Our dealers keep asking for a small end-of-line palletizing cell: a collaborative arm with a short infeed conveyor that takes cartons off a packing line and stacks them on pallets. Their customers are food and parts packers with one or two lines, where somebody now lifts all day. I expect to sell 200 cells a year. The usual carton is 400 x 285 x 265 mm, the smallest has a 300 x 200 mm top, and they weigh up to 15 kg. That means 20 kg at the tool flange, gripper included. Cartons arrive on rollers 570 mm above the floor. Two 1200 x 1000 mm pallets stand on the floor, so one can be changed while the other fills. Stacks go to 1.5 m, pallet included, at six cartons a minute over two shifts.

Everything, pallets too, has to fit on 3 x 3.5 m of floor. Keep the cell under 600 kg without pallets so a forklift can set it down, and don't count on bolting it to the floor. It gets a 230 V single-phase 16 A socket, should average no more than 1,500 W, and there's 6 bar shop air. The hall is dry but full of card dust. People work close by, and a power cut must leave the arm and its carton where they are. Dealers fit their own tools, so the flange must be ISO 9409-1-50-4-M6. They do the service too, so wear parts should come from catalogues.

Factory cost should stay under €24,000. We're a sheet metal and machine shop. No single tool may cost more than about €15,000, we can't cut precision gears, and two fitters build every cell.

**Design reasoning**

**1. How far and how high the arm must go**

The wrist's second axis, J5, sits 216 mm above the gripper's face. It is therefore at 626 mm for the first layer (pallet 145 + carton 265 + 216) and at 1,716 mm for a 1.5 m stack. With the pallets centred 1,010 mm either side of the arm, the usual carton's farthest centre is about 1.49 m from its vertical axis.

I put the shoulder at 1,310 mm, about midway between the wrist heights of a first and a sixth layer. The far corner then asks 1,472 mm from J2 to J4 in the first layer and 1,453 mm in the sixth. Links of 920 and 670 mm give 1,590 mm.

- A lifting column would add an axis, its guides and their play. A fixed column reaches every layer, so the lift loses on cost.
- A gantry would need a portal over both pallets, about 3 m wide, and would get in the forklift's way.

**2. Keeping an unbolted cell on its feet**

J2 can push with 1,050 Nm. Base feet at ±355 mm alone, under roughly 365 kg of base, column and cabinet, resist 365 x 9.81 x 0.355 = 1,270 Nm. That is too close. Ballast would eat the mass limit, so I use width: two 80 x 120 rails slide into the front beam and put feet 1,490 mm out. The nearest tipping edge is then about 0.6 m from the centre of mass, good for 2,100 Nm.

The column is 200 x 8 mm steel tube. At 1,050 Nm its 807 mm length tilts 0.18 mrad, or 0.3 mm at 1.75 m. A 120 x 5 tube would give 2.4 mm.

**3. Six axes from three drives**

Three joint sizes cover six axes, so fitters learn few variants and dealers stock few spares. Each has a bought strain wave reducer with its own crossed roller bearing, a frameless motor, a brake and two encoder rings. Planetary gearing would bring backlash to a long arm. We can't cut gears, so every reducer is bought.

Needs are at full stretch with 20 kg. Link masses are estimates. J1 to J5 share one ramp, about 5 m/s² at the load; starting at that ramp adds some 300 Nm at J2 and 110 Nm at J3, which stays under their peaks.

| Axis | Needs | Rated / peak |
|---|---|---|
| J1 | 100 kg m² x 3 rad/s² = 300 Nm | 750 / 1,050 |
| J2 | 9.81 x (20 x 1.755 + 6 x 1.67 + 7 x 1.3 + 25 x 0.4) = 630 Nm | 750 / 1,050 |
| J3 | 9.81 x (20 x 0.835 + 6 x 0.75 + 7 x 0.37) = 233 Nm | 275 / 450 |
| J4 | 9.81 x 23 x 0.165 = 37 Nm, and 68 Nm with J5's stop on top | 60 / 110 |
| J5 | a 5 m/s² stop: 5 x (15 x 0.35 + 5 x 0.17) = 30 Nm | 60 / 110 |
| J6 | 0.38 kg m² x 30 rad/s² = 11 Nm | 60 / 110 |

J2's motor gives 8.5 Nm x 120 x 0.75 = 765 Nm. The brakes hold 1,440, 480 and 120 Nm at the joints, at least twice the static load.

**4. Links that are light and can be made here**

Each housing is a hollow tee. Milled from solid, the upper arm's would start as a 37 kg block and end under 5 kg. A die-casting tool breaks the €15,000 limit. So the seven housings are sand cast in A356 from five patterns, then machined where parts seat or turn.

The arm tubes are 6061, 126 x 5 and 78 x 4. At 1,050 Nm the larger sees 21 MPa where it is bored to 117 mm for its fitting. Turned fittings are bonded in over 50 mm, at about 2 MPa of shear, and pinned.

**5. Holding any carton without resetting**

Four 60 mm suction cups at 0.6 bar give 680 N, and must be moved for each carton size. I estimate that a hard stop with 15 kg needs 800 N. A 375 x 230 mm foam face has 77 cells, each behind a 0.7 mm restrictor so that open cells leak little. The smallest carton covers 45 cells: 45 x 603 mm² x 0.03 N/mm² = 815 N at 0.3 bar. The suction valve is normally open, so a power cut doesn't release the carton while there is air.

**6. Power inside, air outside**

The 48 V cores and a signal cable run from joint to joint through the hollow shafts. The wrist's cable tube has a 13 mm bore, and two 8 mm air tubes don't fit. They run outside in a 22 mm hose with four clamps. The price is range: the robot program must keep J1 within 175°, J4 between -105° and 65°, J5 within 15° and J6 within 90°.

**7. A conveyor that presents each carton alike**

Rollers at 80 mm pitch keep five under the usual carton. The smallest must arrive with its long side across, because the guide closes only to about 250 mm; it then has at least two rollers under it, and the gripper must turn a quarter to match. A 95 rpm gearmotor and 50 mm rollers give 95 x 0.157 = 15 m/min. Nine short chains link the driven rollers, so no long belt needs tracking. A fixed fence, an adjustable guide and an end stop locate the carton, and a photocell sees it.

**8. Controls around the column**

The cabinet stands on the same deck, so the cell travels wired. Either of two emergency stops first has the motors brake the arm, which takes up to 2.09 rad/s / 2.85 rad/s² = 0.73 s. After 1 s the safety relay drops their 48 V supply and the brakes fall in, while the encoders stay alive. If an axis doesn't slow, the controller's safety monitor drops that supply at once.

**Making, at 200 cells a year**

- Frame: sawn box section and laser-cut plate, welded. The column's head is faced after welding.
- Cabinet and covers: 2 mm sheet, laser cut, bent and welded.
- Conveyor: stainless sheet, bar and tube, with clinch nuts where a spanner can't reach.
- Housings: one sand core each, with the drive's seats turned.
- Caps: seven a cell from three small injection moulds.
- Seals and bands: cut from sheet or extruded tube, with no tools to speak of.
- Bought: reducers, motors, brakes, encoders, bearings, controls, ejector, roller ends, chains and feet.

**Assembly and service**

1. Weld and coat frame, column and cabinet; fit rails, feet, column and wired cabinet.
2. Build each drive on the link that holds its output flange (in the wrist, on the flange alone), bring it and its housing together, and screw them from behind.
3. Add boards and cap; join arm tubes and wrists with radial screws and cover these with bands.
4. Fit adapter, gripper and hose; tie the conveyor to the deck.
5. Boards are reached through the rear caps, and the column's screws through a hatch. J1 to J3 leave their links only after the motor is unscrewed, which makes a reducer change slow.

**Check against the brief**

- 15 kg carton, 20 kg at the flange: 20 kg met by calculation at full stretch; 15 kg cartons still to be proved with the catch, which takes carton and gripper past 20 kg. It may weigh 2 kg at most: J3 then needs 233 + 9.81 x 2 x 0.835 = 249 of its rated 275 Nm.
- Carton sizes: usual carton met; it covers all 77 cells, and 77 x 603 x 0.03 = 1,393 N. Smallest to be tested, with only 2% of grip over an estimated need. J4's range covers it everywhere: its nearest centre is 1,010 - 500 + 100 = 610 mm from J1's axis, which puts J4 √(610² - 247²) - 165 = 393 mm out from J2. There the forearm dips 142° at most, and J4 turns 142 - 81 = 61° of its 65°. That bears a pallet 25 mm too near; one centred at 915 mm would ask some 80°. The outermost centre is √(640² + 1,410²) = 1,548 mm from J1's axis, which puts J4 1,364 mm out. There the links reach √(1,590² - 1,364²) = 817 mm down from J2, to 493 mm above the floor, so a carton lower than 493 - 216 - 145 = 132 mm can't be set there in the first layer. Do your customers have any that low? They would need longer links.
- Infeed at 570 mm: met, 572 mm on adjustable feet.
- Two pallets, 1.5 m stacks: met, with interlocked patterns too; six layers reach 1,735 mm. Turned across, the nearest usual carton is 510 + 143 = 653 mm from J1's axis and takes J4 to 136 - 81 = 55° of its 65° in the second layer. With a pallet centred at 915 mm it would ask 69°, so each bay needs stops that keep its pallet from standing more than 25 mm too near. One can be changed while the other fills only at the speed that the scanners leave the arm, which has to be worked out with them.
- Six cartons a minute: to be tested with nobody near. Two swings of up to 140° at J1's 3 rad/s² take about 3.7 s of the 10 s. Missed while the scanners slow the arm: at 0.25 m/s, say, two such swings of 3.5 m take 28 s.
- Two shifts: reducer and hose life to be tested, fatigue of the castings and bonded tubes to be worked out.
- 3 x 3.5 m: met, 2.47 x 3.08 m.
- Under 600 kg: estimated at 530 kg with pallet and cartons; to be weighed. Forks pass under the beams, 84 mm above the floor, but the 30 x 4 mm link bar can't carry the conveyor: a transport frame that lifts both has to be designed.
- Standing unbolted: met by calculation for J2's peak torque, which the stop buttons don't pass either, as the motors slow the arm before the brakes fall in; hard stops, which also push sideways high above the floor, are to be tested. Missed for a power cut or a trip of the safety monitor: the brakes then fall in at speed, and the jolt has to be worked out, with up to 1,440 / 0.75 = 1,920 Nm at J2, as the reducer's friction adds to the brake.
- 16 A socket: met; supplies and conveyor put out 2.24 kW at most, and the socket gives 3.7 kW. The 1,500 W average is to be tested.
- 6 bar air: not shown yet; the ejector takes 210 Nl/min, and the pressure left for it behind filter, valve and 8 mm tube has to be worked out.
- Power cut: met for the arm at rest, where J3's brake holds 480 Nm against 249 with the catch; in motion it hangs on the tipping sum. Missed for the carton. It stays only while the shop air lasts, so it drops in the end if the compressor stops too. The gripper needs a spring-closed catch under the carton that holds any 15 kg carton in a hard stop without suction; its weight and reach have to be worked out. It must swing out above the conveyor's guides and the neighbours in the stack, so there a carton can still drop by little more than its own height. That stays open: would you allow it, or must the catch hold there too?
- People close by: missed without safety scanners. Contact forces are measured on site, and any fence comes with the line. The joints have no hard stops, so limits rest on the encoders. J1 alone can swing the outstretched gripper at 3.7 m/s (120°/s at 1.77 m). The arm needs safety scanners that slow it to a harmless speed when somebody comes near, which costs cartons a minute, so fixed workplaces must lie outside their field. How many it takes, and where they see past full stacks, has to be worked out.
- Card dust: to be tested for arm and cabinet, missed for the gripper. Seams, caps and shafts are sealed. The cabinet's fan blows in through a filter mat, and the air leaves by the vents; if it drew out, the 3 mm gap round the door would let dust past a mat on the vents. Nothing keeps dust out of the gripper's 0.7 mm restrictors, which may clog. They need a sieve; its mesh has to be worked out, and a place where it can be cleaned and lets no cell leak into the next.
- ISO flange: met, with four M6 on a 50 mm circle, a 31.5 mm recess and a 6 mm pin hole in a 63 mm face.
- Catalogue wear parts: met for drives, bearings, chains and the fan's mat; missed for the gripper's foam and the seams' seals and slide rings, which we cut ourselves. Would you accept these as spares from our stock?
- €24,000 and the tool limit: not costed; bought parts, patterns and moulds must be quoted before release. Shared joints, the fixed column, sand casting and cut seals serve them.
- Two fitters: assembly time to be tested. If one pair builds all 200, it has little more than a working day for each.

**Falling cartons and a fast arm near people**

The catch, the scanners, the pallet stops, the transport frame and the restrictors' sieve are not in the model that follows. They, the quotes and the tipping sum for brakes that fall in at speed hold up its release.

design.py (build123d, millimetres) builds the pieces and their assembly, and ends with product, the parts list, where each made piece names the folder of its shop programs. Its other words: bodies: what moves as one, the first standing still; joins: how the copies of a body hold; joints: a tree, each at 0 in the pose drawn; stops: copies that meet at the end of a range; couples: gears, screws, belts and cables; cables: drawn only; order: each copy with the way it comes from, and how far; show: about six seconds of the product at work; beside: lies by the product; yearly: how many are made in a year; spec: the ratings, loads, sizes and flows of such a product; drives: what moves each axis; tools: tool points with their payload. Part 1 of 5:

FILE: design.py
"""Carton palletizing cell: six-axis collaborative arm on a fixed column, foam gripper, roller conveyor."""
import math
from collections import namedtuple
from functools import cache
from types import SimpleNamespace

from build123d import *


# ---------------------------------------------------------------- standards and fits
PITCH = {2: 0.4, 3: 0.5, 4: 0.7, 5: 0.8, 6: 1, 8: 1.25, 10: 1.5, 16: 2}
CORE = {3: 2.5, 4: 3.3, 5: 4.2, 6: 5, 8: 6.8, 10: 8.5, 16: 14}
CLEAR = {3: 3.4, 4: 4.5, 5: 5.5, 6: 6.6, 8: 9, 10: 11, 16: 17.5}
CAP_HEAD = {3: (5.5, 2.5), 4: (7, 3), 5: (8.5, 4), 6: (10, 5), 8: (13, 6), 10: (16, 8), 16: (24, 14)}  # ISO 4762: head, key
BUTTON_HEAD = {3: (5.7, 1.65), 4: (7.6, 2.2), 5: (9.5, 2.75), 6: (10.5, 3.3), 10: (17.5, 5.5)}  # ISO 7380: head, height
HEX_HEAD = {6: (10, 4), 8: (13, 5.3), 16: (24, 10)}  # ISO 4017: flats, height
SUNK_HEAD = 2.24  # ISO 10642, times the thread
PILOT_PLAY = 0.06  # comes off the spigots of the joints
DOWELLED_PLAY = 0.1  # and off those that go in together with a dowel: a drive in its housing, an output flange in its link
GLUE_PLAY = 0.06
PRESS = 0.04
DOWEL_PRESS = 0.02  # the seat of an ISO 2338 m6 dowel is reamed this much under size where nothing else keeps the dowel in
SEAL_STRETCH, BAND_STRETCH = 1, 2  # rings are drawn this much under size
CLINCH = {4: (5.4, 7.9, 2), 5: (6.4, 8.7, 2), 6: (8.7, 11, 4)}  # self-clinching nut: shank, body, height
CLINCH_SHANK = 0.9  # how deep it sits in the sheet
LEAD = 0.5  # lead-in chamfer
Bolts = namedtuple("Bolts", "circle count size length first")
CapBolts = namedtuple("CapBolts", "circle angles size length")
Grooves = namedtuple("Grooves", "count first pitch width bar")  # on each side of a cap's middle rib; bar: the plain strip across them

# ---------------------------------------------------------------- the arm's harness
# Keyed plugs that lie on the boards: pitch and height of the contacts, and from the board's pins the mated length and, in a long plug, the leads' crimps.
Plug = namedtuple("Plug", "name pitch height length crimp", defaults=[0])
MINI_FIT, POWERPOLE = Plug("Mini-Fit Sr", 10, 6, 37.5, 20), Plug("Powerpole 45", 7.9, 4, 46)  # 50 and 45 A a contact
XT30, MR30 = Plug("XT30", 5, 2.6, 21), Plug("MR30", 3.5, 2.6, 21)  # 15 A a contact, 30 at the peak
PEG_AHEAD, PEG_OUT = 11.5, 0.7  # a heavy plug's pegs or staple, from its pins and from its side
PH, GH, SH = Plug("PH", 2, 2.8, 10), Plug("GH", 1.25, 2, 7), Plug("SH", 1, 1.5, 7)
CORE_D = {6: 4.5, 2.5: 3, 1.5: 2.5}  # fine-stranded FEP cores for torsion: mm2, diameter
CABLE_BEND, BRAKE_LEAD, RIBBON_T = 3, 2, 1  # the least radius of a bend, in diameters
# Two cores and a signal cable run from board to board. Where they leave a cable tube: the hole in the board, the place and heading of the
# cores' plug, the radius of the signal plug, and for cores and signal cable how far from the plug and how high above the board they bend.
# A finished lead is threaded from the link with that plug ahead, the signal cable first: two Powerpoles measure 18.3 over their corners, an XT30 11.5.
Harness = namedtuple("Harness", "tube_plug branch_plug core signal_plug signal hole plug_at signal_at lead_out rise")
TRUNK = Harness(POWERPOLE, MINI_FIT, CORE_D[6], PH, 3.5, 21, (38, 12, 280), 31, (16, 4), (25, 24))
WRIST_LINE = Harness(XT30, XT30, CORE_D[1.5], GH, 2.5, 13, (20, 11.5, 290), 26, (10, 4), (15, 21))

# ---------------------------------------------------------------- skeleton and pose
DECK_TOP = 240
MOUNT = 1090  # the arm's mounting face
SHOULDER_HEIGHT = 220
UPPER_ARM = 920
FOREARM = 670
PAN = 10  # arm plane off the conveyor's line
LIFT = 52  # upper arm above level
DIP = 81  # forearm below level

# ---------------------------------------------------------------- joints
# Each joint is drawn along z, from the housing's front face (0) to its cap, with the branch toward +x.
# The motor's leads leave its case at lead_angle and the brake's at brake_angle; notch: the width and reach of their way through the web.
LARGE = SimpleNamespace(  # J1 and J2
    name="Large", barrel=200, centre=124, rear=228, top=252, slant=7, gap=4, blend=14,
    cap_bolts=CapBolts(182, (30, 120, 240, 330), 4, 16), cap_post=4, cap_well=10, grooves=Grooves(5, 6, 7.5, 4, 36), label=(26, 92),
    bore=188, skirt=192, web=12, web_bore=156, dowel=5,
    gear_z=6, gear_d=190, ring_l=38, gear_l=62, spline_d=160, flex_d=110, wave_l=22,  # size 45 hat-type strain wave unit
    out=Bolts(180, 18, 6, 60, 10), spline=Bolts(140, 12, 8, 40, 15), mount=Bolts(172, 12, 6, 25, 15),
    spigot=150, plate_d=186, plate_t=12, case_d=124, case_flange=8,
    stator_d=115, stator_bore=79, stack=50, winding=8,
    leads=6, lead_d=CORE_D[6], lead_angle=180, lead_fan=10.5, brake_angle=45, notch=None,  # two leads a phase
    power_d=150, motor_plug=MINI_FIT, in_tube=TRUNK, in_branch=TRUNK,
    plug_angles={"branch": 345, "branch signal": 15, "tube signal": 35, "brake": 45, "tube": 255},
)
MEDIUM = SimpleNamespace(  # J3
    name="Elbow", barrel=158, centre=90, rear=171, top=186, slant=0, gap=2, blend=10,
    cap_bolts=CapBolts(142, (45, 135, 225, 315), 4, 16), cap_post=4, cap_well=8, grooves=Grooves(4, 9, 10.5, 5.5, 40), label=(32, 104),
    bore=148, skirt=151, web=9, web_bore=114, dowel=5,
    gear_z=5, gear_d=142, ring_l=24, gear_l=42, spline_d=110, flex_d=78, wave_l=16,  # size 32 hat-type strain wave unit
    out=Bolts(132, 12, 5, 40, 15), spline=Bolts(100, 16, 5, 30, 11.25), mount=Bolts(130, 8, 6, 20, 22.5),
    spigot=116, plate_d=144, plate_t=9, case_d=91, case_flange=6,
    stator_d=85, stator_bore=61, stack=26, winding=6,
    leads=3, lead_d=CORE_D[2.5], lead_angle=90, lead_fan=12, brake_angle=105, notch=(36, 66),
    power_d=120, motor_plug=MINI_FIT, in_tube=WRIST_LINE, in_branch=TRUNK,
    plug_angles={"branch": 337, "branch signal": 10, "tube signal": 172, "brake": 120, "tube": 215},
)
SMALL = SimpleNamespace(  # J4, J5 and J6
    name="Wrist", barrel=102, centre=61, rear=138, top=149, slant=0, gap=2, blend=8,
    cap_bolts=CapBolts(88, (60, 180, 300), 3, 12), cap_post=3, cap_well=6.8, grooves=Grooves(3, 6, 12, 5.5, 10), label=None,
    bore=93, skirt=96, web=6, web_bore=71, dowel=4,
    gear_z=3, gear_d=90, ring_l=16, gear_l=29, spline_d=70, flex_d=48, wave_l=12,  # size 20 hat-type strain wave unit
    out=Bolts(84, 12, 3, 25, 15), spline=Bolts(62, 16, 3, 20, 11.25), mount=Bolts(81, 6, 4, 16, 30),
    spigot=77, plate_d=90, plate_t=8, case_d=56, case_flange=4,
    stator_d=52, stator_bore=38, stack=26, winding=4,
    leads=3, lead_d=CORE_D[1.5], lead_angle=120, lead_fan=19, brake_angle=101, notch=(30, 44),
    power_d=78, motor_plug=MR30, in_tube=WRIST_LINE, in_branch=WRIST_LINE,
    plug_angles={"branch": 333, "branch signal": 0, "tube signal": 28, "brake": 88, "tube": 205},
)
# Shaft, brake frame, encoder and logic board: J1 to J3 share one set, the wrists another. guide: the cable tube's rear bearing.
ARM_SET = SimpleNamespace(
    name="Arm", shaft=45, shaft_bore=34, flat=1.5, bearing_d=58, bearing_ring=49, retainer=Bolts(66, 3, 3, 8, 0), retainer_d=75, rear_wall=12,
    tube=32, tube_bore=26, guide=30, guide_ring=32.4, guide_d=37, v_ring=(4, 4.7, 6),
    brake_d=106, brake_l=20, brake_pilot=60, disc_d=68, brake_bolts=Bolts(76, 3, 4, 25, 0),
    ring_l=5, ring_d=43, ring_screw=3, dome_d=70, logic_d=112, logic_hole=46, posts=Bolts(96, 3, 3, 6, 60), post_l=12,
    plug_angles={"link": 254, "encoder": 280},
)
WRIST_SET = SimpleNamespace(
    name="Wrist", shaft=25, shaft_bore=18, flat=0.6, bearing_d=37, bearing_ring=28.5, retainer=Bolts(43, 3, 3, 8, 0), retainer_d=51.5, rear_wall=11,
    tube=16, tube_bore=WRIST_LINE.hole, guide=15, guide_ring=17, guide_d=21, v_ring=(3, 3.4, 4.5),
    brake_d=66, brake_l=14, brake_pilot=38, disc_d=41, brake_bolts=Bolts(47, 3, 3, 16, 0),
    ring_l=4, ring_d=28, ring_screw=2, dome_d=47, logic_d=72, logic_hole=31, posts=Bolts(58, 3, 3, 6, 60), post_l=10,
    plug_angles={"link": 207, "encoder": 270},
)
BEARING_W, SPRING_L, PILOT_L, STEP_L, RETAINER_T, GUIDE_W = 7, 2, 2, 3, 2, 4
DISC_Z, DISC_T, DISC_PLAY = 5, 3, 0.2
RING_GAP, READ_GAP, RING_SCREW_L = 1, 0.6, 6  # motor ring to brake, and both rings to their reader
READER_FLANGE, BOARD_T, BOARD_SPACE = 2, 1.6, 8
# J1 and J2: the power board lies on a thermal pad and a heat plate, whose ears are screwed to lugs in the housing.
HEAT_Z, HEAT_T, PAD_T, HEAT_SEAT, EAR_W = 207, 6, 0.5, 171, 20
LUG_ANGLES, LUG_CIRCLE, LUG_W, LUG_T, LUG_STOCK, LUG_SCREW = (90, 150, 210, 270), 160, 24, 12, 2.5, 4
POWER_SCREWS = {62: (30, 84, 140, 220, 285), 49: (117, 243), 23: (30,)}  # radius and angles, between the plugs
CAP_GAP, CAP_WALL, CAP_DRAFT, CAP_GROOVE, CAP_LABEL = 1, 3, 1, 1.5, 0.6
SEAM, SLIDE_T = 2, 1  # between two links, and the slide ring in it
FOAM_FREE = 1.5  # a foam seal's thickness, times the gap that it fills
NOTCH_R = 5
for s, kit in ((LARGE, ARM_SET), (MEDIUM, ARM_SET), (SMALL, WRIST_SET)):
    s.kit = kit
    s.plate_z = s.gear_z + s.gear_l
    s.web_z = s.plate_z + s.plate_t
    s.case_z = s.web_z + STEP_L
    s.front_z = s.case_z - PILOT_L - BEARING_W  # front rotor bearing
    s.stack_z = s.case_z + 1 + s.winding
    s.wall_z = s.stack_z + s.stack + s.winding + 4  # rear rotor bearing
    s.brake_z = s.wall_z + kit.rear_wall
    s.reader_z = s.brake_z + kit.brake_l
    s.ring_z = s.reader_z + RING_GAP  # the encoder's motor ring
    s.guide_z = s.ring_z + kit.ring_l + READ_GAP + 1
    s.tube_end = s.guide_z + GUIDE_W + READ_GAP + kit.ring_l
    s.logic_z = s.reader_z + READER_FLANGE + kit.post_l
    s.power_z = HEAT_Z + HEAT_T + PAD_T if s is LARGE else s.logic_z + BOARD_T + BOARD_SPACE
    s.wave_z = s.plate_z - 1 - s.wave_l
    s.dowel_angle = s.mount.first + 2.5 * 360 / s.mount.count

# Branches: outside, length from the barrel's axis, cored room, socket and its depth, radial screws, black band, and the ledge behind the socket.
Branch = namedtuple("Branch", "d length room socket depth screws band ledge", defaults=[8])
SHOULDER_BRANCH = Branch(196, 112, 184, LARGE.spigot, 12, None, 0)
UPPER_BRANCH = Branch(172, 184, 160, 158, 36, Bolts(0, 8, 8, 16, 22.5), 42, 0)  # bored through into the cored room
ELBOW_BRANCH = Branch(154, 152, 144, 141, 32, Bolts(0, 8, 6, 16, 22.5), 42, 0)  # likewise
WRIST_BRANCH = Branch(99, 102, 88, SMALL.gear_d, 23, Bolts(0, 6, 4, 10, 30), 36)
FOREARM_BRANCH = WRIST_BRANCH._replace(length=126, screws=Bolts(0, 12, 5, 12, 15))  # 390 Nm at the elbow's peak: 1.4 kN a screw
BAND_T = 2
ROOT_CENTRE, ROOT_LENGTH, ROOT_FLANGE = 66, 154, 14
Fitting = namedtuple("Fitting", "branch tube wall collar flare length")
UPPER_TUBE, FORE_TUBE = 126, 78
SHOULDER_FITTING = Fitting(UPPER_BRANCH, UPPER_TUBE, 5, 12, 44, 58)
ELBOW_FITTING = Fitting(ELBOW_BRANCH, UPPER_TUBE, 5, 12, 28, 36)
FOREARM_FITTING = Fitting(FOREARM_BRANCH, FORE_TUBE, 4, 8, 20, 26)
WRIST_FITTING = FOREARM_FITTING._replace(branch=WRIST_BRANCH)
TUBE_LAP, BOND_PLAY = 50, 0.1  # epoxy, 2 MPa in shear at the peak torque of shoulder or elbow
PIN_D, PIN_L, PIN_OUT = 5, 10, 3.5  # radial pins clock each fitting to its tube and to its housing; they lie under clamps and bands
UPPER_TUBE_L = UPPER_ARM - UPPER_BRANCH.length - SHOULDER_FITTING.length - ELBOW_BRANCH.length - ELBOW_FITTING.length
FORE_TUBE_L = FOREARM - FOREARM_BRANCH.length - WRIST_BRANCH.length - 2 * FOREARM_FITTING.length
UPPER_PLANE = SHOULDER_BRANCH.length + LARGE.gap + LARGE.centre
FORE_PLANE = UPPER_PLANE - MEDIUM.centre - MEDIUM.gap - ROOT_CENTRE
WRIST_STEP = SMALL.centre + SMALL.gap + WRIST_BRANCH.length
HOSE_D, CLAMP_W, CLAMP_INSET, HOSE_OFF = 22, 12, 9, 24
CLAMP_SLOT, CLAMP_PITCH, CLAMP_SLOTS_FROM, CLAMP_SLOTS_OVER = (2, 7), 5, 200, 130  # the slots that the worm runs in; the last two in degrees

PLATE_W, PLATE_T, PLATE_R, PLATE_BOLTS = 240, 30, 16, 190
FOOT_H = SHOULDER_HEIGHT - LARGE.centre - LARGE.gap - PLATE_T
FOOT_BOLTS, FOOT_SPIGOT, FOOT_PLAY, FOOT_PILOT = Bolts(178, 8, 10, 50, 0), 160, 0.3, 3
FOOT_PINS, FOOT_PIN_IN = Bolts(178, 2, 10, 55, 22.5), 13  # both set the plate on the column's head; the first runs on into the foot, and clocks it on its pilot
PLATE_PIN_L, PIN_SLOT = 40, (12, 10.02)  # the second dowel, and its slot in the head, which points at the first
SOCKET_ANGLE, SOCKET_Z, SOCKET_D, SOCKET_SEAT, SOCKET_SUNK, SOCKET_L, ARM_CABLE = -20, 36, 24, 34, 2, 55, 15

# ---------------------------------------------------------------- gripper
TOOL_D, TOOL_RECESS, TOOL_PIN, TOOL_BOLTS = 63, 31.5, 6, Bolts(50, 4, 6, 16, 45)  # ISO 9409-1-50-4-M6
TOOL_SKIRT, TOOL_STEP_D, TOOL_STEP, TOOL_FACE = 9, 78, 16, 25
ADAPTER_L, ADAPTER_POST, ADAPTER_FLANGE, ADAPTER_FOOT, ADAPTER_BOLTS = 59, 34, 8, 100, Bolts(82, 4, 6, 16, 0)
ADAPTER_FOOT_T = 6
GRIP_L, GRIP_W, GRIP_R, GRIP_H, GRIP_EDGE = 375, 230, 12, 33, 8
GRIP_PLATE_T, FOAM_T = 12, 25
GRIP_RIM, GRIP_BOSS, GRIP_SKIN, GRIP_PAD, GRIP_RIB, GRIP_SCREW = 12, 18, 5, 50, 8, 4
GASKET_T, GASKET_GAP, O_RING, O_CORD = 1, 0.85, 14, 2
# At 0.3 bar the ejector draws 200 Nl/min, an open cell leaks 3.4, and a covered one about 1 through the card. A stop with 15 kg asks 800 N.
# A carton of 300 x 200 leaves 32 cells open and is held with 850 N; one that covers all 77, with 1700.
CELLS, CELL_PITCH, CELL_W, CELL_R, ORIFICE, ORIFICE_BORE, ORIFICE_L = (11, 7), 30, 25, 5, 0.7, 6, 1.5
GRIP_SCREWS = [(i * (GRIP_L - GRIP_RIM) / 3, j * (GRIP_W - GRIP_RIM) / 2) for i in (-1.45, -0.5, 0.5, 1.45) for j in (-1, 1)] + [(i * (GRIP_L - GRIP_RIM) / 2, 0) for i in (-1, 1)]
EJECTOR_AT, EJECTOR, EJECTOR_SCREWS, EJECTOR_PORT, NOZZLE_Y = (-100, -74), (100, 46, 20), 76, 12, 12
BLOW_AT, BLOW_D = (-116, 34), 10
ANCHOR_AT, ANCHOR_H, ANCHOR_WAY, ANCHOR_L, ANCHOR_STUD = (-108, 54), 68, (-0.55, -0.75, -0.35), 20, 8  # holds the hose's end

# ---------------------------------------------------------------- base
BASE_X0, BASE_X1, BASE_W, DECK_T = -540, 880, 810, 6
BEAM_W, BEAM_H, BEAM_WALL, BEAM_R = 100, 150, 5, 8
BEAM_Z = DECK_TOP - DECK_T - BEAM_H / 2
END_T, SOCKET_END = 4, 890
SIDE_L = BASE_X1 - BASE_X0 - BEAM_W - END_T
SIDE_X, SIDE_Y = BASE_X0 + BEAM_W + SIDE_L / 2, (BASE_W - BEAM_W) / 2
CROSS_X = (-215, 215, BASE_X1 - END_T - BEAM_W / 2)
RAIL_X = BASE_X0 + BEAM_W / 2
RAIL_W, RAIL_H, RAIL_START, RAIL_END, RAIL_SCREWS, RAIL_HOLE = 80, 120, 595, 1540, (620, 786), 995
RAIL_Z = BEAM_Z + BEAM_H / 2 - BEAM_WALL - RAIL_H / 2
WINDOW, WINDOW_X, WINDOW_MID = (190, 36), 278, 160
SENSOR_X, SENSOR_Z, SENSOR_D = 140, 115, 18  # each pallet sensor faces its pallet's middle block
LAMP_Y, LAMP_Z, LAMP_D = 580, 104, 12
FOOT_PLATE, FOOT_PLATE_T, STEM, SOLE_T = 60, 20, 16, 6
NUT_BAR_W, NUT_BAR_T = 40, 10
BASE_FEET, RAIL_FOOT = [(x, j * SIDE_Y) for x in (-400, 835) for j in (-1, 1)], 1490
COLUMN_D, COLUMN_WALL, COLUMN_BASE, COLUMN_HEAD, COLUMN_T, HEAD_T = 200, 8, 320, 234, 20, 23
COLUMN_PINS, COLUMN_PIN, COLUMN_PIN_L = [(i * 135, i * 135) for i in (-1, 1)], 10, 40
COLUMN_BOLTS = [(i * a, j * b) for a, b in ((135, 70), (70, 135)) for i in (-1, 1) for j in (-1, 1)]
PAD_W, GUSSET = 400, (55, 250, 10)

# ---------------------------------------------------------------- cabinet
CAB_X0, CAB_SEAM, CAB_X1, CAB_W, CAB_H, CAB_T = -220, 238, 810, 350, MOUNT - DECK_TOP - 1, 2
SLOPE_X, SLOPE = 555, 22
SLOPE_DROP = (CAB_X1 - SLOPE_X) * math.tan(math.radians(SLOPE))
CAB_FLANGE, CAB_SCREW_OUT = 22, 14
COVER_SCREWS, CABINET_SCREWS, END_SCREWS = (-142, 160), (394, 718), (-120, 0, 120)
DOOR_X0, DOOR_X1, DOOR_Z0, DOOR_Z1, DOOR_CLIP, DOOR_GAP, DOOR_DEPTH = 257, 788, 30, 828, 542, 3, 16
HINGE_X, HINGE_Z, HINGE_LEAF, HINGE_H, HINGE_T, HINGE_HOLES = DOOR_X1 - DOOR_GAP / 2, (175, 590), 23, 56, 5, (13.5, 17)
LOCK_X, LOCK_Z, LOCK_D, CAM_L, CAM_Y = 310, 442, 20, 80, 21
SCREEN, SCREEN_CUT, SCREEN_T, SCREEN_BEZEL = (225, 280), (205, 250), 6, 8
BUTTON_X, BUTTON_Y, BUTTON_D = 495, (-86, 19, 76, 127), 22  # IEC 60947-5-1 mounting hole 22.3
STOP_Y, STOP_Z, ISOLATOR_Z = -20, 703, 628
REGULATOR_AT, VALVE_AT, AIR_SCREWS, VALVE_PORTS = (85, 110), (-140, 125), 44, (-13, -27)  # ports: inlet with suction, blow-off
HOSE_GLAND, HOSE_THREAD, ARM_GLAND, ARM_THREAD = (190, -120), 32, (190, -69), 25
FRONT_GLANDS, AIR_WAY, AIR_WAY_D, SEPARATOR_X = ((-20, 50), (-70, 50)), (-85, 110), 28, 55
MAINS_GLAND, GLAND_THREAD = (730, 40), 20  # the cord comes up through the deck, inside the cabinet
HATCH_AT, HATCH, HATCH_RIM = (10, 400), (340, 640), 20  # way to the column's screws, cables and air lines
KEYHOLE_D, KEYHOLE_L, HANDLE_L, HANDLE_H, HANDLE_Y = 9, 10, 120, 36, 200
DOOR_STOP, DOOR_STOP_Z, DOOR_PAD, DOOR_PAD_GAP = (28, 110), 570, (16, 100, 3), 2
LATCH_SLOT, LATCH_RAMP, LATCH_PLAY = (7, 110), (3, 12, 34), 0.1  # the ramp: its rise, and its ends under the lock
TRAY_X, TRAY_W, TRAY_Z, TRAY_H, TRAY_DEPTH = 525, 500, 390, 600, 22
CONTROLLER_AT, CONTROLLER = (445, 310), (307, 410, 235)
SUPPLY_AT, SUPPLY = (690, 270), (127, 295, 41)
DIN_Z, DIN_L, DIN_W, DIN_H = 615, 485, 35, 7.5  # EN 60715 rail
MODULES = {"Breaker": (36, 82, 70), "Control supply": (40, 90, 100), "PLC": (90, 90, 75), "Safety relay": (23, 99, 110), "Contactor": (45, 77, 86),
           "Conveyor contactor": (18, 85, 68), "Brake shunt": (45, 99, 100), "Fuse terminal": (16, 62, 60), "Terminal block": (52, 50, 45)}
FAN_AT, FAN, VENT_AT, VENTS = (400, 765), 120, (525, 55), 16
PASS_AT, PASS_D = (0, 700), 60  # cable way through the partition
EARTH_AT, DOOR_EARTH, TOOTHED_T, STUD_FLANGE = (750, 480), (735, 400), 0.6, 0.8
EARTH_BAR_AT, EARTH_WAYS, EARTH_PITCH, EARTH_BAR_SCREWS = (680, 535), 8, 9, 90

# ---------------------------------------------------------------- conveyor
BED_X0, BED_X1, BED_Y, BED_W, BED_Z, BED_H, BED_T = -1585, -620, -52, 466, 485, 110, 3
BED_TOP_FLANGE, BED_LOW_FLANGE, BED_CLIP = 45, 72, (54, 76)
BED_SCREW_IN = 61
ROLLERS, ROLLER_X, ROLLER_PITCH, ROLLER_Z, ROLLER_D, ROLLER_WALL, AXLE_D = 12, -1548, 80, 547, 50, 1.5, 12
AXLE_L = BED_W - 2 * BED_T
ROLLER_SEAT = 47.5  # bored in both ends of the tube
AXLE_PLAY, RACE_D, RACE_L, RACE_GAP = 0.06, 16, 16, 0.5  # the inner ring of a roller's bearing, and the seal's gap round it
SPARE_HOLES, SPARE_Z = (-1510, -1195, -788), 22
ROWS, HEAD_L, END_CAP_L, PLUG_L = (12, 28), 42, 6, 16  # chain rows from the near web
TEETH, CHAIN_PITCH, CHAIN_W, CHAIN_H = 16, 8, 8, 7  # 05B chain
SPROCKET_D = round(CHAIN_PITCH / math.sin(math.pi / TEETH))
DRIVEN = 5  # the motor's chain runs round this roller and the next
MOTOR_X, MOTOR_Z, MOTOR_BOLTS, MOTOR_SHAFT = ROLLER_X + (DRIVEN + 0.5) * ROLLER_PITCH, 376, 74, 15
MOTOR_SLIDE, KEY, KEY_L, KEY_Z = 4, 5, 16, 12  # the motor slides up and down to tension its chain; ISO 773 key
COVER_X0, COVER_GAP, COVER_HOLE = -1518, 6, ROLLER_D + 3  # inner cover of the chains
COVER_NOTCH, COVER_SLOT = (10, 4), 9  # its ways past the tie screws and the nip strip
CRADLE_Z, CRADLE_IN, CRADLE_LIP, CRADLE_SCREWS = 270, 45, 27, 130
GUARD_X, GUARD_L, GUARD_T, GUARD_OUT, GUARD_BOLTS, GUARD_BOLT_Z = -1100, 192, 1.5, 41.5, 128, 340
LEG, LEG_WALL, LEG_X, LEG_SPAN, LEG_Z = 40, 2, (-1380, -658), 408, 115
TIE_W, TIE_T, TIE_SCREWS, STRETCHER_Z, PLUG_T = 74, 6, 56, 143, 20
LINK_Y, LINK_W, LINK_T, LINK_END, LINK_SCREWS = -200, 30, 4, -390, (-428, -404)
FENCE_X1, FENCE_H, FENCE_SCREWS, FENCE_FOOT = -730, 50, (-1544, -1287, -1031, -774), 30
GUIDE_X0, GUIDE_Y, GUIDE_Z, GUIDE_H, GUIDE_T = -1550, 60, 648, 40, 15
GUIDE_BAR_Y, GUIDE_BAR_H, GUIDE_BAR_T, GUIDE_LIP = 3, 35, 10, 4
BRACKET_X, BRACKET_IN, BRACKET_H, BRACKET_SCREWS, ROD_D, ROD_L = (-1247, -838), 24, 90, 60, 12, 150
STRIP_SCREWS, STAND_EARTH_X = (-1290, -655), -1345
STOP_H, STOP_TAB, STOP_SCREWS = 162, 32, (30, 85)
NIP_GAP = 4  # between the last roller and the strip on the end stop
EYE_X, EYE_Z, EYE_W, EYE_T, EYE_SCREWS = -707, 662, 30, 6, (565, 580)
BOX_X, BOX = -893, (135, 120, 230)

# ---------------------------------------------------------------- what the cell works on
PALLET, PALLET_AT, PALLET_TURN, FAR_PALLET_AT = (1200, 1000, 145), (190, -1010), -2, (190, 1010)
CARTON, CARTON_AT, LAYERS = (285, 400, 265), ((-290, -1210), (0, -1221)), 6
TAPE_W, TAPE_END, TAPE_T = 48, 60, 0.4


# ================================================================ sketch and hole helpers
BOTTOM = (Align.CENTER, Align.CENTER, Align.MIN)
TOP = (Align.CENTER, Align.CENTER, Align.MAX)


class Round(float):
    """A corner's radius; a plain number in its place is a chamfer."""


def outline(corners, plane=Plane.XY):
    """A sketch through corners (x, y) or (x, y, chamfer or Round)."""
    ends = []
    for before, corner, after in zip([corners[-1], *corners], corners, [*corners[1:], corners[0]]):
        at, size = Vector(corner[:2]), corner[2] if len(corner) > 2 else 0
        back, on = (Vector(before[:2]) - at).normalized(), (Vector(after[:2]) - at).normalized()
        half = math.acos(back.dot(on)) / 2
        is_round = isinstance(size, Round)
        leg = size / math.tan(half) if is_round else size
        crown = at + (back + on).normalized() * (size / math.sin(half) - size) if is_round else None
        ends.append((at + back * leg, crown, at + on * leg))
    with BuildSketch(plane) as sketch:
        with BuildLine():
            for (start, crown, end), following in zip(ends, [*ends[1:], ends[0]]):
                if crown is not None:
                    ThreePointArc(start, crown, end)
                elif (end - start).length > 1e-6:
                    Line(start, end)
                if (following[0] - end).length > 1e-6:
                    Line(end, following[0])
        make_face()
    return sketch.sketch


def section(*corners):
    """The half section of a turned piece, by (diameter, z) corners."""
    return outline([(c[0] / 2, *c[1:]) for c in corners], Plane.XZ)


def ring(inside, outside, z0, z1):
    return section((inside, z0), (outside, z0), (outside, z1), (inside, z1))


def folded(path, thickness, plane):
    """The section of a bent sheet that lies left of path; every bend has an inside radius of one thickness."""
    points = [Vector(p) for p in path]
    ways = [(b - a).normalized() for a, b in zip(points, points[1:])]
    lefts = [Vector(-w.Y, w.X) for w in ways]
    near, far = [path[0]], [tuple(points[0] + lefts[0] * thickness)[:2]]
    for k in range(1, len(ways)):
        inward = ways[k - 1].cross(ways[k]).Z > 0
        mitre = (lefts[k - 1] + lefts[k]) / (1 + lefts[k - 1].dot(lefts[k]))
        near.append((*path[k], Round(thickness * (2 if inward else 1))))
        far.append((*tuple(points[k] + mitre * thickness)[:2], Round(thickness * (1 if inward else 2))))
    return outline([*near, path[-1], tuple(points[-1] + lefts[-1] * thickness)[:2], *far[::-1]], plane)


def polar(radius, angle, z=0):
    return Vector(radius * math.cos(math.radians(angle)), radius * math.sin(math.radians(angle)), z)


def circle_of(bolts, z=0, flip=False):
    """The places of a bolt circle at height z; flip: seen from below."""
    return [Pos(polar(bolts.circle / 2, bolts.first + k * 360 / bolts.count, z)) * Rot(180 * flip, 0, 0) for k in range(bolts.count)]


def radial(bolts, diameter, z):
    """The places of screws that point at the axis."""
    return [Rot(0, 0, bolts.first + k * 360 / bolts.count) * Pos(diameter / 2, 0, z) * Rot(0, 90, 0) for k in range(bolts.count)]


def lifted(places, height):
    return [p * Pos(0, 0, height) for p in places]


def facing(at, normal):
    return Location(Plane(at, z_dir=normal))


def drilled(places, diameter, depth, above=0):
    """Holes that go down from each place; above clears a curved face."""
    with Locations(*[p * Pos(0, 0, above) for p in places]):
        Cylinder(diameter / 2, depth + above, align=TOP, mode=Mode.SUBTRACT)


def tapped(places, size, depth, run_out=3):
    """Blind threads, with the core hole run_out pitches deeper."""
    drilled(places, size, depth)
    drilled(places, CORE[size], depth + run_out * PITCH[size])


def countersunk(places, size, depth, above=1):
    """Clearance holes for ISO 10642 heads whose tops lie at the places."""
    head = SUNK_HEAD * size
    drilled(places, CLEAR[size], depth)
    with Locations(*[p * Pos(0, 0, above) for p in places]):
        Cone(size / 2, head / 2 + above, (head - size) / 2 + above, align=TOP, mode=Mode.SUBTRACT)


def block(x0, x1, y0, y1, z0, z1, mode=Mode.ADD):
    with Locations(((x0 + x1) / 2, (y0 + y1) / 2, (z0 + z1) / 2)):
        Box(abs(x1 - x0), abs(y1 - y0), abs(z1 - z0), mode=mode)


def rounded(length, width, radius, plane=Plane.XY, at=((0, 0),)):
    with BuildSketch(plane) as sketch:
        with Locations(*at):
            RectangleRounded(length, width, radius)
    return sketch.sketch


def hexagon(flats, z):
    with BuildSketch(Plane.XY.offset(z)) as sketch:
        RegularPolygon(flats / 2, 6, major_radius=False)
    return sketch.sketch


def box_section(width, height, wall, radius, plane):
    with BuildSketch(plane) as sketch:
        RectangleRounded(width, height, radius)
        RectangleRounded(width - 2 * wall, height - 2 * wall, radius - wall, mode=Mode.SUBTRACT)
    return sketch.sketch


# ================================================================ standard parts
@cache
def make_cap_screw(size, length):
    head, key = CAP_HEAD[size]
    with BuildPart() as screw:
        revolve(section((0, -length), (size, -length), (size, 0), (head, 0), (head, size, size / 10), (0, size)), Axis.Z)
        extrude(hexagon(key, size), -size / 2, mode=Mode.SUBTRACT)
    return screw.part


@cache
def make_sunk_screw(size, length):
    head = SUNK_HEAD * size
    with BuildPart() as screw:
        revolve(section((0, -length), (size, -length), (size, (size - head) / 2), (head, 0), (0, 0)), Axis.Z)
        extrude(hexagon(0.62 * size, 0), -0.4 * size, mode=Mode.SUBTRACT)
    return screw.part


@cache
def make_button_screw(size, length):
    head, height = BUTTON_HEAD[size]
    with BuildPart() as screw:
        revolve(section((0, -length), (size, -length), (size, 0), (head, 0), (head, height / 6), (0.85 * head, height / 2), (0.45 * head, height), (0, height)), Axis.Z)
    return screw.part


@cache
def make_hex_screw(size, length):
    flats, height = HEX_HEAD[size]
    with BuildPart() as screw:
        extrude(hexagon(flats, 0), height)
        Cylinder(size / 2, length, align=TOP)
    return screw.part


def make_set_screw(size, length):
    with BuildPart() as screw:
        Cylinder(size / 2, length, align=TOP)
        extrude(hexagon(size / 2, 0), -size / 2, mode=Mode.SUBTRACT)
    return screw.part


def make_nut(size, flats, height):
    with BuildPart() as nut:
        extrude(hexagon(flats, 0), height)
        Hole(size / 2)
    return nut.part


def make_weld_stud():
    with BuildPart() as stud:
        revolve(section((0, 0), (6.5, 0), (6.5, STUD_FLANGE), (5, STUD_FLANGE), (5, 10, LEAD), (0, 10)), Axis.Z)
    return stud.part


def make_clinch_nut(size):
    shank, body, height = CLINCH[size]
    with BuildPart() as nut:
        revolve(section((size, -CLINCH_SHANK), (shank, -CLINCH_SHANK), (shank, 0), (body, 0), (body, height), (size, height)), Axis.Z)
    return nut.part


def make_dowel(diameter, length):
    with BuildPart() as pin:
        revolve(section((0, 0), (diameter, 0, 0.4), (diameter, length, 0.4), (0, length)), Axis.Z)
    return pin.part


def make_ring(inside, outside, length):
    with BuildPart() as part:
        revolve(ring(inside, outside, 0, length), Axis.Z)
    return part.part


def make_standoff(size, flats, length, stud, bore):
    with BuildPart() as post:
        extrude(hexagon(flats, 0), length)
        Cylinder(size / 2, stud, align=TOP)
        drilled([Pos(0, 0, length)], size, bore)
    return post.part


def make_grommet(hole, wall, bore):
    """Rubber grommet in a wall that lies from z = 0 up."""
    with BuildPart() as grommet:
        revolve(section((bore, -1.5), (hole + 3, -1.5), (hole + 3, 0), (hole, 0), (hole, wall), (hole + 3, wall), (hole + 3, wall + 1.5), (bore, wall + 1.5)), Axis.Z)
    return grommet.part


def make_gland(thread, bore):
    with BuildPart() as gland:
        extrude(hexagon(thread + 4, 0), 5)
        revolve(section((0, -8), (thread, -8), (thread, 5), (thread + 3, 5), (thread + 3, 22, 3), (0, 22)), Axis.Z)
        Hole(bore / 2)
    return gland.part


# ================================================================ arm: housings, tubes and caps
def branch_frame(centre, length):
    """At the end of a branch: z points out of it, x along the barrel."""
    return Location(Plane((length, 0, centre), x_dir=(0, 0, 1), z_dir=(1, 0, 0)))


def rear_plane(s, lift=0):
    """The joining face of housing and cap; on the large joints it rises toward the branch."""
    return Plane(Pos(0, 0, s.rear + lift) * Rot(0, -s.slant, 0))


def cap_circle(s, z=0):
    return [Rot(0, 0, angle) * Pos(s.cap_bolts.circle / 2, 0, z) for angle in s.cap_bolts.angles]


def cap_seats(s, lift):
    """The cap screws' places, lift above the joining face."""
    return [Pos(0, 0, s.rear + lift + p.position.X * math.tan(math.radians(s.slant))) * p for p in cap_circle(s)]


def socket_screws(branch, diameter):
    """The radial screws, in the frame of the branch's end."""
    return radial(branch.screws, diameter, -branch.depth / 2 - 1)


def socket_pin(branch, diameter):
    """The clocking pin, between two of the screws."""
    return socket_screws(branch._replace(screws=Bolts(0, 1, PIN_D, PIN_L, 0)), diameter)


def lugs(z):
    return [Rot(0, 0, angle) * Pos(LUG_CIRCLE / 2, 0, z) for angle in LUG_ANGLES]


def make_tee(s, branch, centre, z0, z1, length):
    """The outside of a housing: barrel, branch and the blend between them."""
    with BuildPart() as tee:
        with Locations((0, 0, z0 - 2 * s.blend)):
            Cylinder(s.barrel / 2, z1 - z0 + 4 * s.blend, rotation=(0, 0, 180), align=BOTTOM)
        with Locations(branch_frame(centre, 0)):
            Cylinder(branch.d / 2, length + 2 * s.blend, align=BOTTOM)
        fillet(tee.edges().filter_by(GeomType.BSPLINE), s.blend)
        block(-s.barrel, length, -s.barrel, s.barrel, z0, z1, Mode.INTERSECT)
    return tee.part


def make_room(s, branch, centre, z0, z1, length, rear, web):
    """The cored inside: barrel and branch, less the ring that carries the drive, the cap's bosses and the heat plate's lugs."""
    web_bore, web_z0, web_z1 = web
    neck = branch.length - branch.depth - branch.ledge
    mouth = branch.socket - 6
    with BuildPart() as room:
        with Locations((0, 0, z0)):
            Cylinder(s.bore / 2, z1 - z0, rotation=(0, 0, 180), align=BOTTOM)
        with Locations(branch_frame(centre, 0)):
            Cylinder(branch.room / 2, neck, align=BOTTOM)
            Cylinder(mouth / 2, length, align=BOTTOM)
        revolve(ring(web_bore, s.barrel - 2, web_z0, web_z1), Axis.Z, mode=Mode.SUBTRACT)
        for seat in cap_circle(s):
            boss_z = rear + seat.position.X * math.tan(math.radians(s.slant)) - 4.5 * s.cap_bolts.size
            with BuildSketch(Plane.XY.offset(boss_z)):
                SlotCenterPoint(seat.position * 1.1, seat.position, 2.6 * s.cap_bolts.size)
            extrude(amount=z1 - boss_z, mode=Mode.SUBTRACT)
        if s is LARGE:
            with BuildSketch(Plane.XY.offset(HEAT_Z - LUG_T)):
                with Locations(*lugs(0)):
                    SlotCenterPoint((LUG_W, 0), (2, 0), LUG_W)
            extrude(amount=LUG_T + LUG_STOCK, mode=Mode.SUBTRACT)
    return room.part


def cut_socket(branch, centre):
    """Bores the branch for a spigot, countersinks its radial screws and reams its pin's hole."""
    end = branch_frame(centre, branch.length)
    with Locations(end):
        Cylinder(branch.socket / 2, branch.depth, align=TOP, mode=Mode.SUBTRACT)
        Cone(branch.socket / 2, branch.socket / 2 + LEAD, LEAD, align=TOP, mode=Mode.SUBTRACT)
    if branch.screws:
        countersunk([end * p for p in socket_screws(branch, branch.d - 1)], branch.screws.size, (branch.d - branch.socket) / 2 + 1)
        drilled([end * p for p in socket_pin(branch, branch.d)], PIN_D, (branch.d - branch.socket) / 2 + 1)


def cut_output_holes(s, face):
    """Threads and dowel hole for the output flange of a joint, in a link's face."""
    tapped([face * p for p in circle_of(s.out)], s.out.size, s.out.length - s.ring_l - s.gear_z - s.gap + 2)
    drilled([face * Pos(-s.out.circle / 2, 0)], s.dowel, 9)


def make_lead_notch(s):
    """Cored through the web: the leads of motor and brake lie in it while the drive slides in, their plugs ahead of the encoder"""
    width, reach = s.notch
    middle = Plane(Pos(0, 0, s.web_z + s.web / 2) * Rot(0, 0, s.lead_angle))
    with BuildPart() as notch:
        extrude(rounded(reach, width, NOTCH_R, middle, [(reach / 2, 0)]), 1.5 * s.web, both=True)
    return notch.part


def make_joint_housing(s, branch):
    web = (s.web_bore, s.web_z, s.web_z + s.web)
    with BuildPart() as housing:
        add(make_tee(s, branch, s.centre, 0, s.top, branch.length))
        add(make_room(s, branch, s.centre, -1, s.top + 1, branch.length + 1, s.rear, web), mode=Mode.SUBTRACT)
        split(bisect_by=rear_plane(s), keep=Keep.BOTTOM)
        revolve(section((0, 0), (s.skirt + 2 * LEAD, 0), (s.skirt, LEAD), (s.skirt, s.web_z), (s.web_bore + 2 * LEAD, s.web_z), (s.web_bore, s.web_z + LEAD), (0, s.web_z + LEAD)), Axis.Z, mode=Mode.SUBTRACT)
        if s.notch:
            add(make_lead_notch(s), mode=Mode.SUBTRACT)
        drilled(circle_of(s.mount, s.web_z + s.web), CLEAR[s.mount.size], s.web)
        drilled([Pos(polar(s.mount.circle / 2, s.dowel_angle, s.web_z + s.web))], s.dowel, s.web)
        tapped(cap_seats(s, 1), s.cap_bolts.size, s.cap_bolts.length - s.cap_post + 2)
        if s is LARGE:
            drilled([Pos(0, 0, HEAT_Z)], HEAT_SEAT, 0, above=LUG_STOCK)
            drilled(lugs(HEAT_Z), LUG_SCREW, LUG_T)
        cut_socket(branch, s.centre)
        if not branch.screws:
            cut_output_holes(s, branch_frame(s.centre, branch.length))
    return housing.part


def make_shoulder_housing():
    return make_joint_housing(LARGE, SHOULDER_BRANCH)


def make_upper_arm_housing():
    return make_joint_housing(LARGE, UPPER_BRANCH)


def make_elbow_housing():
    return make_joint_housing(MEDIUM, ELBOW_BRANCH)


def make_wrist_housing():
    return make_joint_housing(SMALL, WRIST_BRANCH)


def make_forearm_housing():
    """Turns with J3's output; its cap only gives a way to the harness."""
    s, branch = MEDIUM, FOREARM_BRANCH
    with BuildPart() as housing:
        add(make_tee(s, branch, ROOT_CENTRE, 0, ROOT_LENGTH, branch.length))
        add(make_room(s, branch, ROOT_CENTRE, -1, ROOT_LENGTH + 1, branch.length + 1, ROOT_LENGTH, (s.spigot, -1, ROOT_FLANGE + 2)), mode=Mode.SUBTRACT)
        Cone(s.spigot / 2 + LEAD, s.spigot / 2, LEAD, align=BOTTOM, mode=Mode.SUBTRACT)
        cut_output_holes(s, Rot(180, 0, 0))
        tapped(cap_circle(s, ROOT_LENGTH + 1), s.cap_bolts.size, s.cap_bolts.length - s.cap_post + 2)
        cut_socket(branch, ROOT_CENTRE)
    return housing.part


def cap_foot(s):
    """The pad under each cap screw, which bears on the housing through the gasket"""
    return CLEAR[s.cap_bolts.size] + 3


def make_cap(s):
    """Ribbed rear cap: four fields of grooves between a middle rib and a plain bar; on the arm's joints they run out at the rim, and the bar has a recess for a label."""
    size, edge, well, g = s.cap_bolts.size, s.barrel / 34, s.cap_well, s.grooves
    low = s.rear - s.barrel * math.tan(math.radians(s.slant)) / 2
    draft = 2 * math.tan(math.radians(CAP_DRAFT))
    crown, inside = s.barrel - draft * (s.top - low), 2 * CAP_WALL
    seats = cap_seats(s, CAP_GAP + s.cap_post)
    with BuildPart() as cap:
        revolve(section((s.barrel - inside, low), (s.barrel, low), (crown, s.top, Round(edge)), (0, s.top), (0, s.top - CAP_WALL), (crown - inside, s.top - CAP_WALL, Round(max(edge - CAP_WALL, 1)))), Axis.Z)
        with Locations(*cap_circle(s, low)):
            Cone(well / 2 + 2.4, well / 2 + 2.4 + draft * (s.top - low) / 3, s.top - low - CAP_WALL + 0.5, align=BOTTOM)
        for seat in seats:
            depth = s.top - seat.position.Z + 1
            with Locations(seat):
                Cone((well - draft * depth) / 2, well / 2, depth, rotation=(0, 0, 90), align=BOTTOM, mode=Mode.SUBTRACT)
        split(bisect_by=rear_plane(s, CAP_GAP), keep=Keep.TOP)
        with Locations(*cap_seats(s, CAP_GAP)):
            Cylinder(cap_foot(s) / 2, 4 * CAP_GAP)
        split(bisect_by=rear_plane(s), keep=Keep.TOP)
        with BuildSketch(Plane.XY.offset(s.top)):
            with Locations(*[(0, j * (g.first + k * g.pitch)) for j in (-1, 1) for k in range(g.count)]):
                Rectangle(s.barrel, g.width)
            Rectangle(g.bar, s.barrel, mode=Mode.SUBTRACT)
            if s is SMALL:
                Circle(s.cap_bolts.circle / 2 - size - 3, mode=Mode.INTERSECT)
        extrude(amount=-CAP_GROOVE, mode=Mode.SUBTRACT)
        if s.label:
            extrude(rounded(*s.label, 3, Plane.XY.offset(s.top)), -CAP_LABEL, mode=Mode.SUBTRACT)
        drilled(seats, CLEAR[size], s.cap_post + 2)
    return cap.part


def make_cap_gasket(s):
    """Lies in the joining face"""
    seats = [rear_plane(s).to_local_coords(p.position) for p in cap_seats(s, 0)]
    with BuildPart() as gasket:
        with BuildSketch():
            Circle(s.barrel / 2 - 0.5)
            Circle(s.bore / 2, mode=Mode.SUBTRACT)
            with Locations(*[(p.X, p.Y) for p in seats]):
                Circle(cap_foot(s) / 2 + 2.5)
                Circle(cap_foot(s) / 2 + 0.3, mode=Mode.SUBTRACT)
        extrude(amount=FOAM_FREE * CAP_GAP)
    return gasket.part


def seam_d(s):
    return min(s.barrel - 2, SHOULDER_BRANCH.d)


def make_seam_seal(s):
    """Foam ring on the output flange; it turns with the slide ring and presses it on."""
    return make_ring(s.gear_d - SEAL_STRETCH, seam_d(s), FOAM_FREE * (SEAM - SLIDE_T))


def make_slide_ring(s):
    """Runs on the housing's face and closes the gap between two links."""
    return make_ring(s.gear_d + 0.4, seam_d(s), SLIDE_T)


def make_band(branch):
    """Rubber band over the radial screws."""
    return make_ring(branch.d - BAND_STRETCH, branch.d + 2 * BAND_T, branch.band)


def tube_seat(f):
    return f.tube - 2 * f.wall + 1


def tube_pins(diameter, z):
    return radial(Bolts(0, 2, PIN_D, PIN_L, 0), diameter, z)


def make_fitting(f):
    """Flared end of an arm tube; z = 0 bears on the branch."""
    b = f.branch
    spigot, collar, lap = b.socket - PILOT_PLAY, b.d + 2 * BAND_T - 2, tube_seat(f) - BOND_PLAY
    mouth, bore, start = b.socket - 2 * (b.screws.length - (b.d - b.socket) / 2 + 1), f.tube - 2 * f.wall - 8, 0.5 - b.depth
    with BuildPart() as fitting:
        revolve(section((mouth, start, LEAD), (spigot, start, 1), (spigot, 0), (collar, 0, LEAD), (collar, f.collar, Round(f.collar * 0.8)), (f.tube, f.flare, Round(f.length / 3)),
                        (f.tube, f.length), (lap, f.length), (lap, f.length + TUBE_LAP, 1), (bore, f.length + TUBE_LAP, LEAD), (bore, f.flare - 4), (mouth, f.collar - 4)), Axis.Z)
        drilled(socket_screws(b, b.socket), b.screws.size, (b.socket - mouth) / 2 + 1)
        drilled(socket_pin(b, b.socket), PIN_D - DOWEL_PRESS, (b.socket - mouth) / 2 + 1)
        drilled(tube_pins(f.tube, f.length + CLAMP_INSET), PIN_D - DOWEL_PRESS, (f.tube - bore) / 2 + 1)
    return fitting.part


def make_arm_tube(f, length):
    """Both ends are faced and bored for the fittings' spigots, and pinned in one line."""
    seat, bore, deep = tube_seat(f), f.tube - 2 * f.wall, TUBE_LAP + 1
    with BuildPart() as tube:
        revolve(section((seat, 0, LEAD), (f.tube, 0), (f.tube, length), (seat, length, LEAD), (seat, length - deep), (bore, length - deep - 1), (bore, deep + 1), (seat, deep)), Axis.Z)
        drilled(tube_pins(f.tube, CLAMP_INSET) + tube_pins(f.tube, length - CLAMP_INSET), PIN_D, f.wall + 1)
    return tube.part


def make_upper_arm_tube():
    return make_arm_tube(SHOULDER_FITTING, UPPER_TUBE_L)


def make_forearm_tube():
    return make_arm_tube(FOREARM_FITTING, FORE_TUBE_L)


def make_clamp_band(tube):
    """Drawn up over the holder's foot, which is 2 thick."""
    with BuildPart() as band:
        with BuildSketch():
            with Locations((1, 0)):
                Circle(tube / 2 + 1.8)
                Circle(tube / 2 + 1, mode=Mode.SUBTRACT)
        extrude(amount=CLAMP_W / 2, both=True)
        with PolarLocations(tube / 2 + 1, round(math.radians(CLAMP_SLOTS_OVER) * tube / 2 / CLAMP_PITCH), CLAMP_SLOTS_FROM, CLAMP_SLOTS_OVER):
            Box(6, *CLAMP_SLOT, mode=Mode.SUBTRACT)
        with Locations(Pos(-tube / 2 - 4, 0) * Rot(90, 0, 0)):
            Cylinder(3.6, 22)
    return band.part

def make_hose_holder(tube):
    with BuildPart() as holder:
        with BuildSketch():
            with Locations((tube / 2 + HOSE_OFF / 2 - 3, 0)):
                Rectangle(HOSE_OFF, HOSE_D)
            with Locations((tube / 2 + HOSE_OFF, 0)):
                Circle(HOSE_D / 2 + 5)
                Rectangle(8, HOSE_D + 22)
                Circle(HOSE_D / 2 + 0.5, mode=Mode.SUBTRACT)
            Circle(tube / 2, mode=Mode.SUBTRACT)
        extrude(amount=CLAMP_W / 2 + 2, both=True)
        add(make_clamp_band(tube), mode=Mode.SUBTRACT)
    return holder.part


def make_arm_plate():
    with BuildPart() as plate:
        extrude(rounded(PLATE_W, PLATE_W, PLATE_R), PLATE_T)
        drilled([Pos(0, 0, PLATE_T)], FOOT_SPIGOT, FOOT_PILOT + 1)
        with GridLocations(PLATE_BOLTS, PLATE_BOLTS, 2, 2):
            Hole(CLEAR[16] / 2)
        countersunk(circle_of(FOOT_BOLTS, 0.5, flip=True), FOOT_BOLTS.size, PLATE_T)
        drilled(circle_of(FOOT_PINS, PLATE_T), FOOT_PINS.size, PLATE_T)
    return plate.part


SOCKET_PLACE = Pos(LARGE.barrel / 2 - SOCKET_SUNK, 0, SOCKET_Z) * Rot(0, 90, 0)


def make_foot():
    """Its rim hides J1's seal and stands clear of it; the socket lies on a spot face toward +x."""
    s, rim, recess, square = LARGE, FOOT_H + LARGE.gap - 1, seam_d(LARGE) + 1, Rot(0, 0, -SOCKET_ANGLE)
    with BuildPart() as foot:
        revolve(section((s.spigot, -FOOT_PILOT, LEAD), (FOOT_SPIGOT - FOOT_PLAY, -FOOT_PILOT, LEAD), (FOOT_SPIGOT - FOOT_PLAY, 0), (s.barrel, 0, LEAD), (s.barrel, rim),
                        (recess, rim, LEAD), (recess, FOOT_H), (s.spigot, FOOT_H, LEAD)), Axis.Z)
        tapped([square * p for p in circle_of(FOOT_BOLTS, flip=True)], FOOT_BOLTS.size, FOOT_BOLTS.length - PLATE_T + 3)
        drilled([square * circle_of(FOOT_PINS, flip=True)[0]], FOOT_PINS.size, FOOT_PIN_IN + 2)
        cut_output_holes(s, square * Pos(0, 0, FOOT_H))
        drilled([SOCKET_PLACE], SOCKET_SEAT, 0, above=2 * SOCKET_SUNK)
        drilled([SOCKET_PLACE], SOCKET_D, (s.barrel - s.spigot) / 2 + 2)
    return foot.part


def make_base_socket():
    """Round power and signal connector with its plug; the earth core ends on its shell."""
    with BuildPart() as socket:
        revolve(section((ARM_CABLE + 1, -16), (SOCKET_D, -16), (SOCKET_D, 0), (32, 0), (32, 18, 2), (26, 18), (26, SOCKET_L, 3), (ARM_CABLE + 1, SOCKET_L)), Axis.Z)
    return socket.part


# ================================================================ arm: inside a joint
def flat_at(s):
    """The driving flat on both ends of the rotor shaft, from the axis."""
    return (s.kit.shaft - 1) / 2 - s.kit.flat


def cut_flat_bore(s, z0, z1):
    with BuildSketch(Plane.XY.offset(z0)) as bore:
        Circle((s.kit.shaft - 1 + GLUE_PLAY) / 2)
        with Locations((flat_at(s) + GLUE_PLAY / 2, 0)):
            Rectangle(5, s.kit.shaft, align=(Align.MIN, Align.CENTER), mode=Mode.SUBTRACT)
    extrude(bore.sketch, z1 - z0, mode=Mode.SUBTRACT)


def flange_hub(s):
    """The reducer's side of every output flange: its pilot, and the hub for the cable tube."""
    pilot, hub, seat, end = s.flex_d - PILOT_PLAY, s.kit.tube + 10, s.kit.tube + GLUE_PLAY, s.gear_z + 11
    return [(s.gear_d, s.gear_z, LEAD), (pilot, s.gear_z), (pilot, s.gear_z + PILOT_L, LEAD), (hub, s.gear_z + PILOT_L), (hub, end, LEAD), (seat, end, LEAD), (seat, 0), (s.kit.tube_bore, 0)]


def make_output_flange(s):
    """J1 to J3: clamped between the reducer's outer ring and the link."""
    end, collar = -s.gap - 4, SHOULDER_BRANCH.d
    rim = [(collar, -s.gap, LEAD), (collar, -SEAM, LEAD), (s.gear_d, -SEAM)] if s.gap > SEAM else [(s.gear_d, -s.gap, LEAD)]  # the collar backs the seam seal
    with BuildPart() as flange:
        revolve(section((s.kit.tube_bore, end, 1), (s.spigot - DOWELLED_PLAY, end, LEAD), (s.spigot - DOWELLED_PLAY, -s.gap), *rim, *flange_hub(s)), Axis.Z)
        drilled(circle_of(s.out, s.gear_z), CLEAR[s.out.size], s.gear_z + s.gap)
        drilled([Pos(-s.out.circle / 2, 0, s.gear_z)], s.dowel, s.gear_z + s.gap)
    return flange.part


def make_wrist_flange():
    """J4 and J5: a cup that the next housing's branch is screwed onto."""
    s, b = SMALL, WRIST_BRANCH
    end, hub = -s.gap - b.depth, flange_hub(s)
    with BuildPart() as flange:
        revolve(section((s.kit.tube_bore, -3, 1), (s.spigot, -3), (s.spigot, end, LEAD), (s.gear_d - PILOT_PLAY, end, 1), (s.gear_d - PILOT_PLAY, s.gear_z, LEAD), *hub[1:]), Axis.Z)
        tapped(circle_of(s.out, s.gear_z), s.out.size, s.out.length - s.ring_l + 1)
        drilled([Pos(0, 0, -s.gap) * p for p in socket_screws(b, b.socket)], b.screws.size, (b.socket - s.spigot) / 2 + 1)
        drilled([Pos(0, 0, -s.gap) * p for p in socket_pin(b, b.socket)], PIN_D - DOWEL_PRESS, (b.socket - s.spigot) / 2 + 1)
    return flange.part


def make_tool_flange():
    """J6's output, with the face of ISO 9409-1-50-4-M6."""
    s, face = SMALL, -TOOL_FACE
    with BuildPart() as flange:
        revolve(section((s.kit.tube_bore, face + 6), (TOOL_RECESS, face + 6), (TOOL_RECESS, face, LEAD), (TOOL_D, face, 1), (TOOL_D, -TOOL_STEP), (TOOL_STEP_D, -TOOL_STEP, 1), (TOOL_STEP_D, -TOOL_SKIRT - 2),
                        (s.barrel, -TOOL_SKIRT - 2, 2), (s.barrel, -s.gap, LEAD), (s.gear_d, -s.gap), *flange_hub(s)), Axis.Z)
        tapped(circle_of(s.out, s.gear_z), s.out.size, s.out.length - s.ring_l + 1)
        tapped(circle_of(TOOL_BOLTS, face, flip=True), TOOL_BOLTS.size, 10)
        drilled([Pos(TOOL_BOLTS.circle / 2, 0, face) * Rot(180, 0, 0)], TOOL_PIN, 8)
    return flange.part


def make_cable_tube(s):
    """Carries the harness through the rotor, and the output's angle back to the encoder; its shoulder takes the rear bearing and the output ring."""
    k = s.kit
    with BuildPart() as tube:
        revolve(section((k.tube_bore, 0), (k.tube, 0, 0.4), (k.tube, s.guide_z), (k.guide, s.guide_z), (k.guide, s.tube_end, 0.3), (k.tube_bore, s.tube_end, 0.3)), Axis.Z)
    return tube.part


def make_shaft_seal(k):
    """V-ring on the cable tube; its lip runs on the rotor's end at z = 0, inside the flat and the chamfer, and keeps the reducer's grease from the encoders."""
    height, body, fitted = k.v_ring
    bore, rim, root = 0.975 * k.tube, k.tube + 2 * height, body - fitted
    with BuildPart() as seal:
        revolve(section((bore, -fitted), (rim - 2, -fitted), (rim - 1, root - 1), (k.tube + 2, root - 1), (rim, -0.4), (rim - 0.6, 0.2), (bore, root)), Axis.Z)
    return seal.part


def make_flexspline(s):
    """The reducer's output: flexspline with the outer ring of the crossed roller bearing."""
    z0 = s.gear_z
    with BuildPart() as part:
        revolve(section((s.flex_d, z0), (s.gear_d, z0), (s.gear_d, z0 + s.ring_l), (s.spline_d + 0.2, z0 + s.ring_l), (s.spline_d + 0.2, z0 + 3), (s.flex_d + 2, z0 + 3), (s.flex_d + 2, s.plate_z - 1), (s.flex_d, s.plate_z - 1)), Axis.Z)
        drilled(circle_of(s.out, z0 + s.ring_l), CLEAR[s.out.size], s.ring_l)
    return part.part


def spline_thread(s):
    return s.spline.length - (s.case_z + s.case_flange - s.plate_z) + 2


def make_circular_spline(s):
    """The reducer's fixed part: circular spline with the bearing's inner ring."""
    with BuildPart() as part:
        revolve(section((s.flex_d + 2.2, s.gear_z + 3.1), (s.spline_d, s.gear_z + 3.1), (s.spline_d, s.plate_z, LEAD), (s.flex_d + 2.2, s.plate_z)), Axis.Z)
        drilled(circle_of(s.spline, s.plate_z), s.spline.size, spline_thread(s))
    return part.part


def make_wave_generator(s):
    """Its hub shuts the front bearing's inner ring against the shaft's shoulder."""
    cam, face, bore = s.flex_d - 0.2, s.wave_z + s.wave_l, s.kit.shaft + GLUE_PLAY
    with BuildPart() as part:
        revolve(section((0, s.wave_z), (cam, s.wave_z, LEAD), (cam, face), (rotor_seat(s), face), (rotor_seat(s), s.front_z), (bore, s.front_z, 0.3), (bore, face), (0, face)), Axis.Z)
        cut_flat_bore(s, s.wave_z, face)
    return part.part
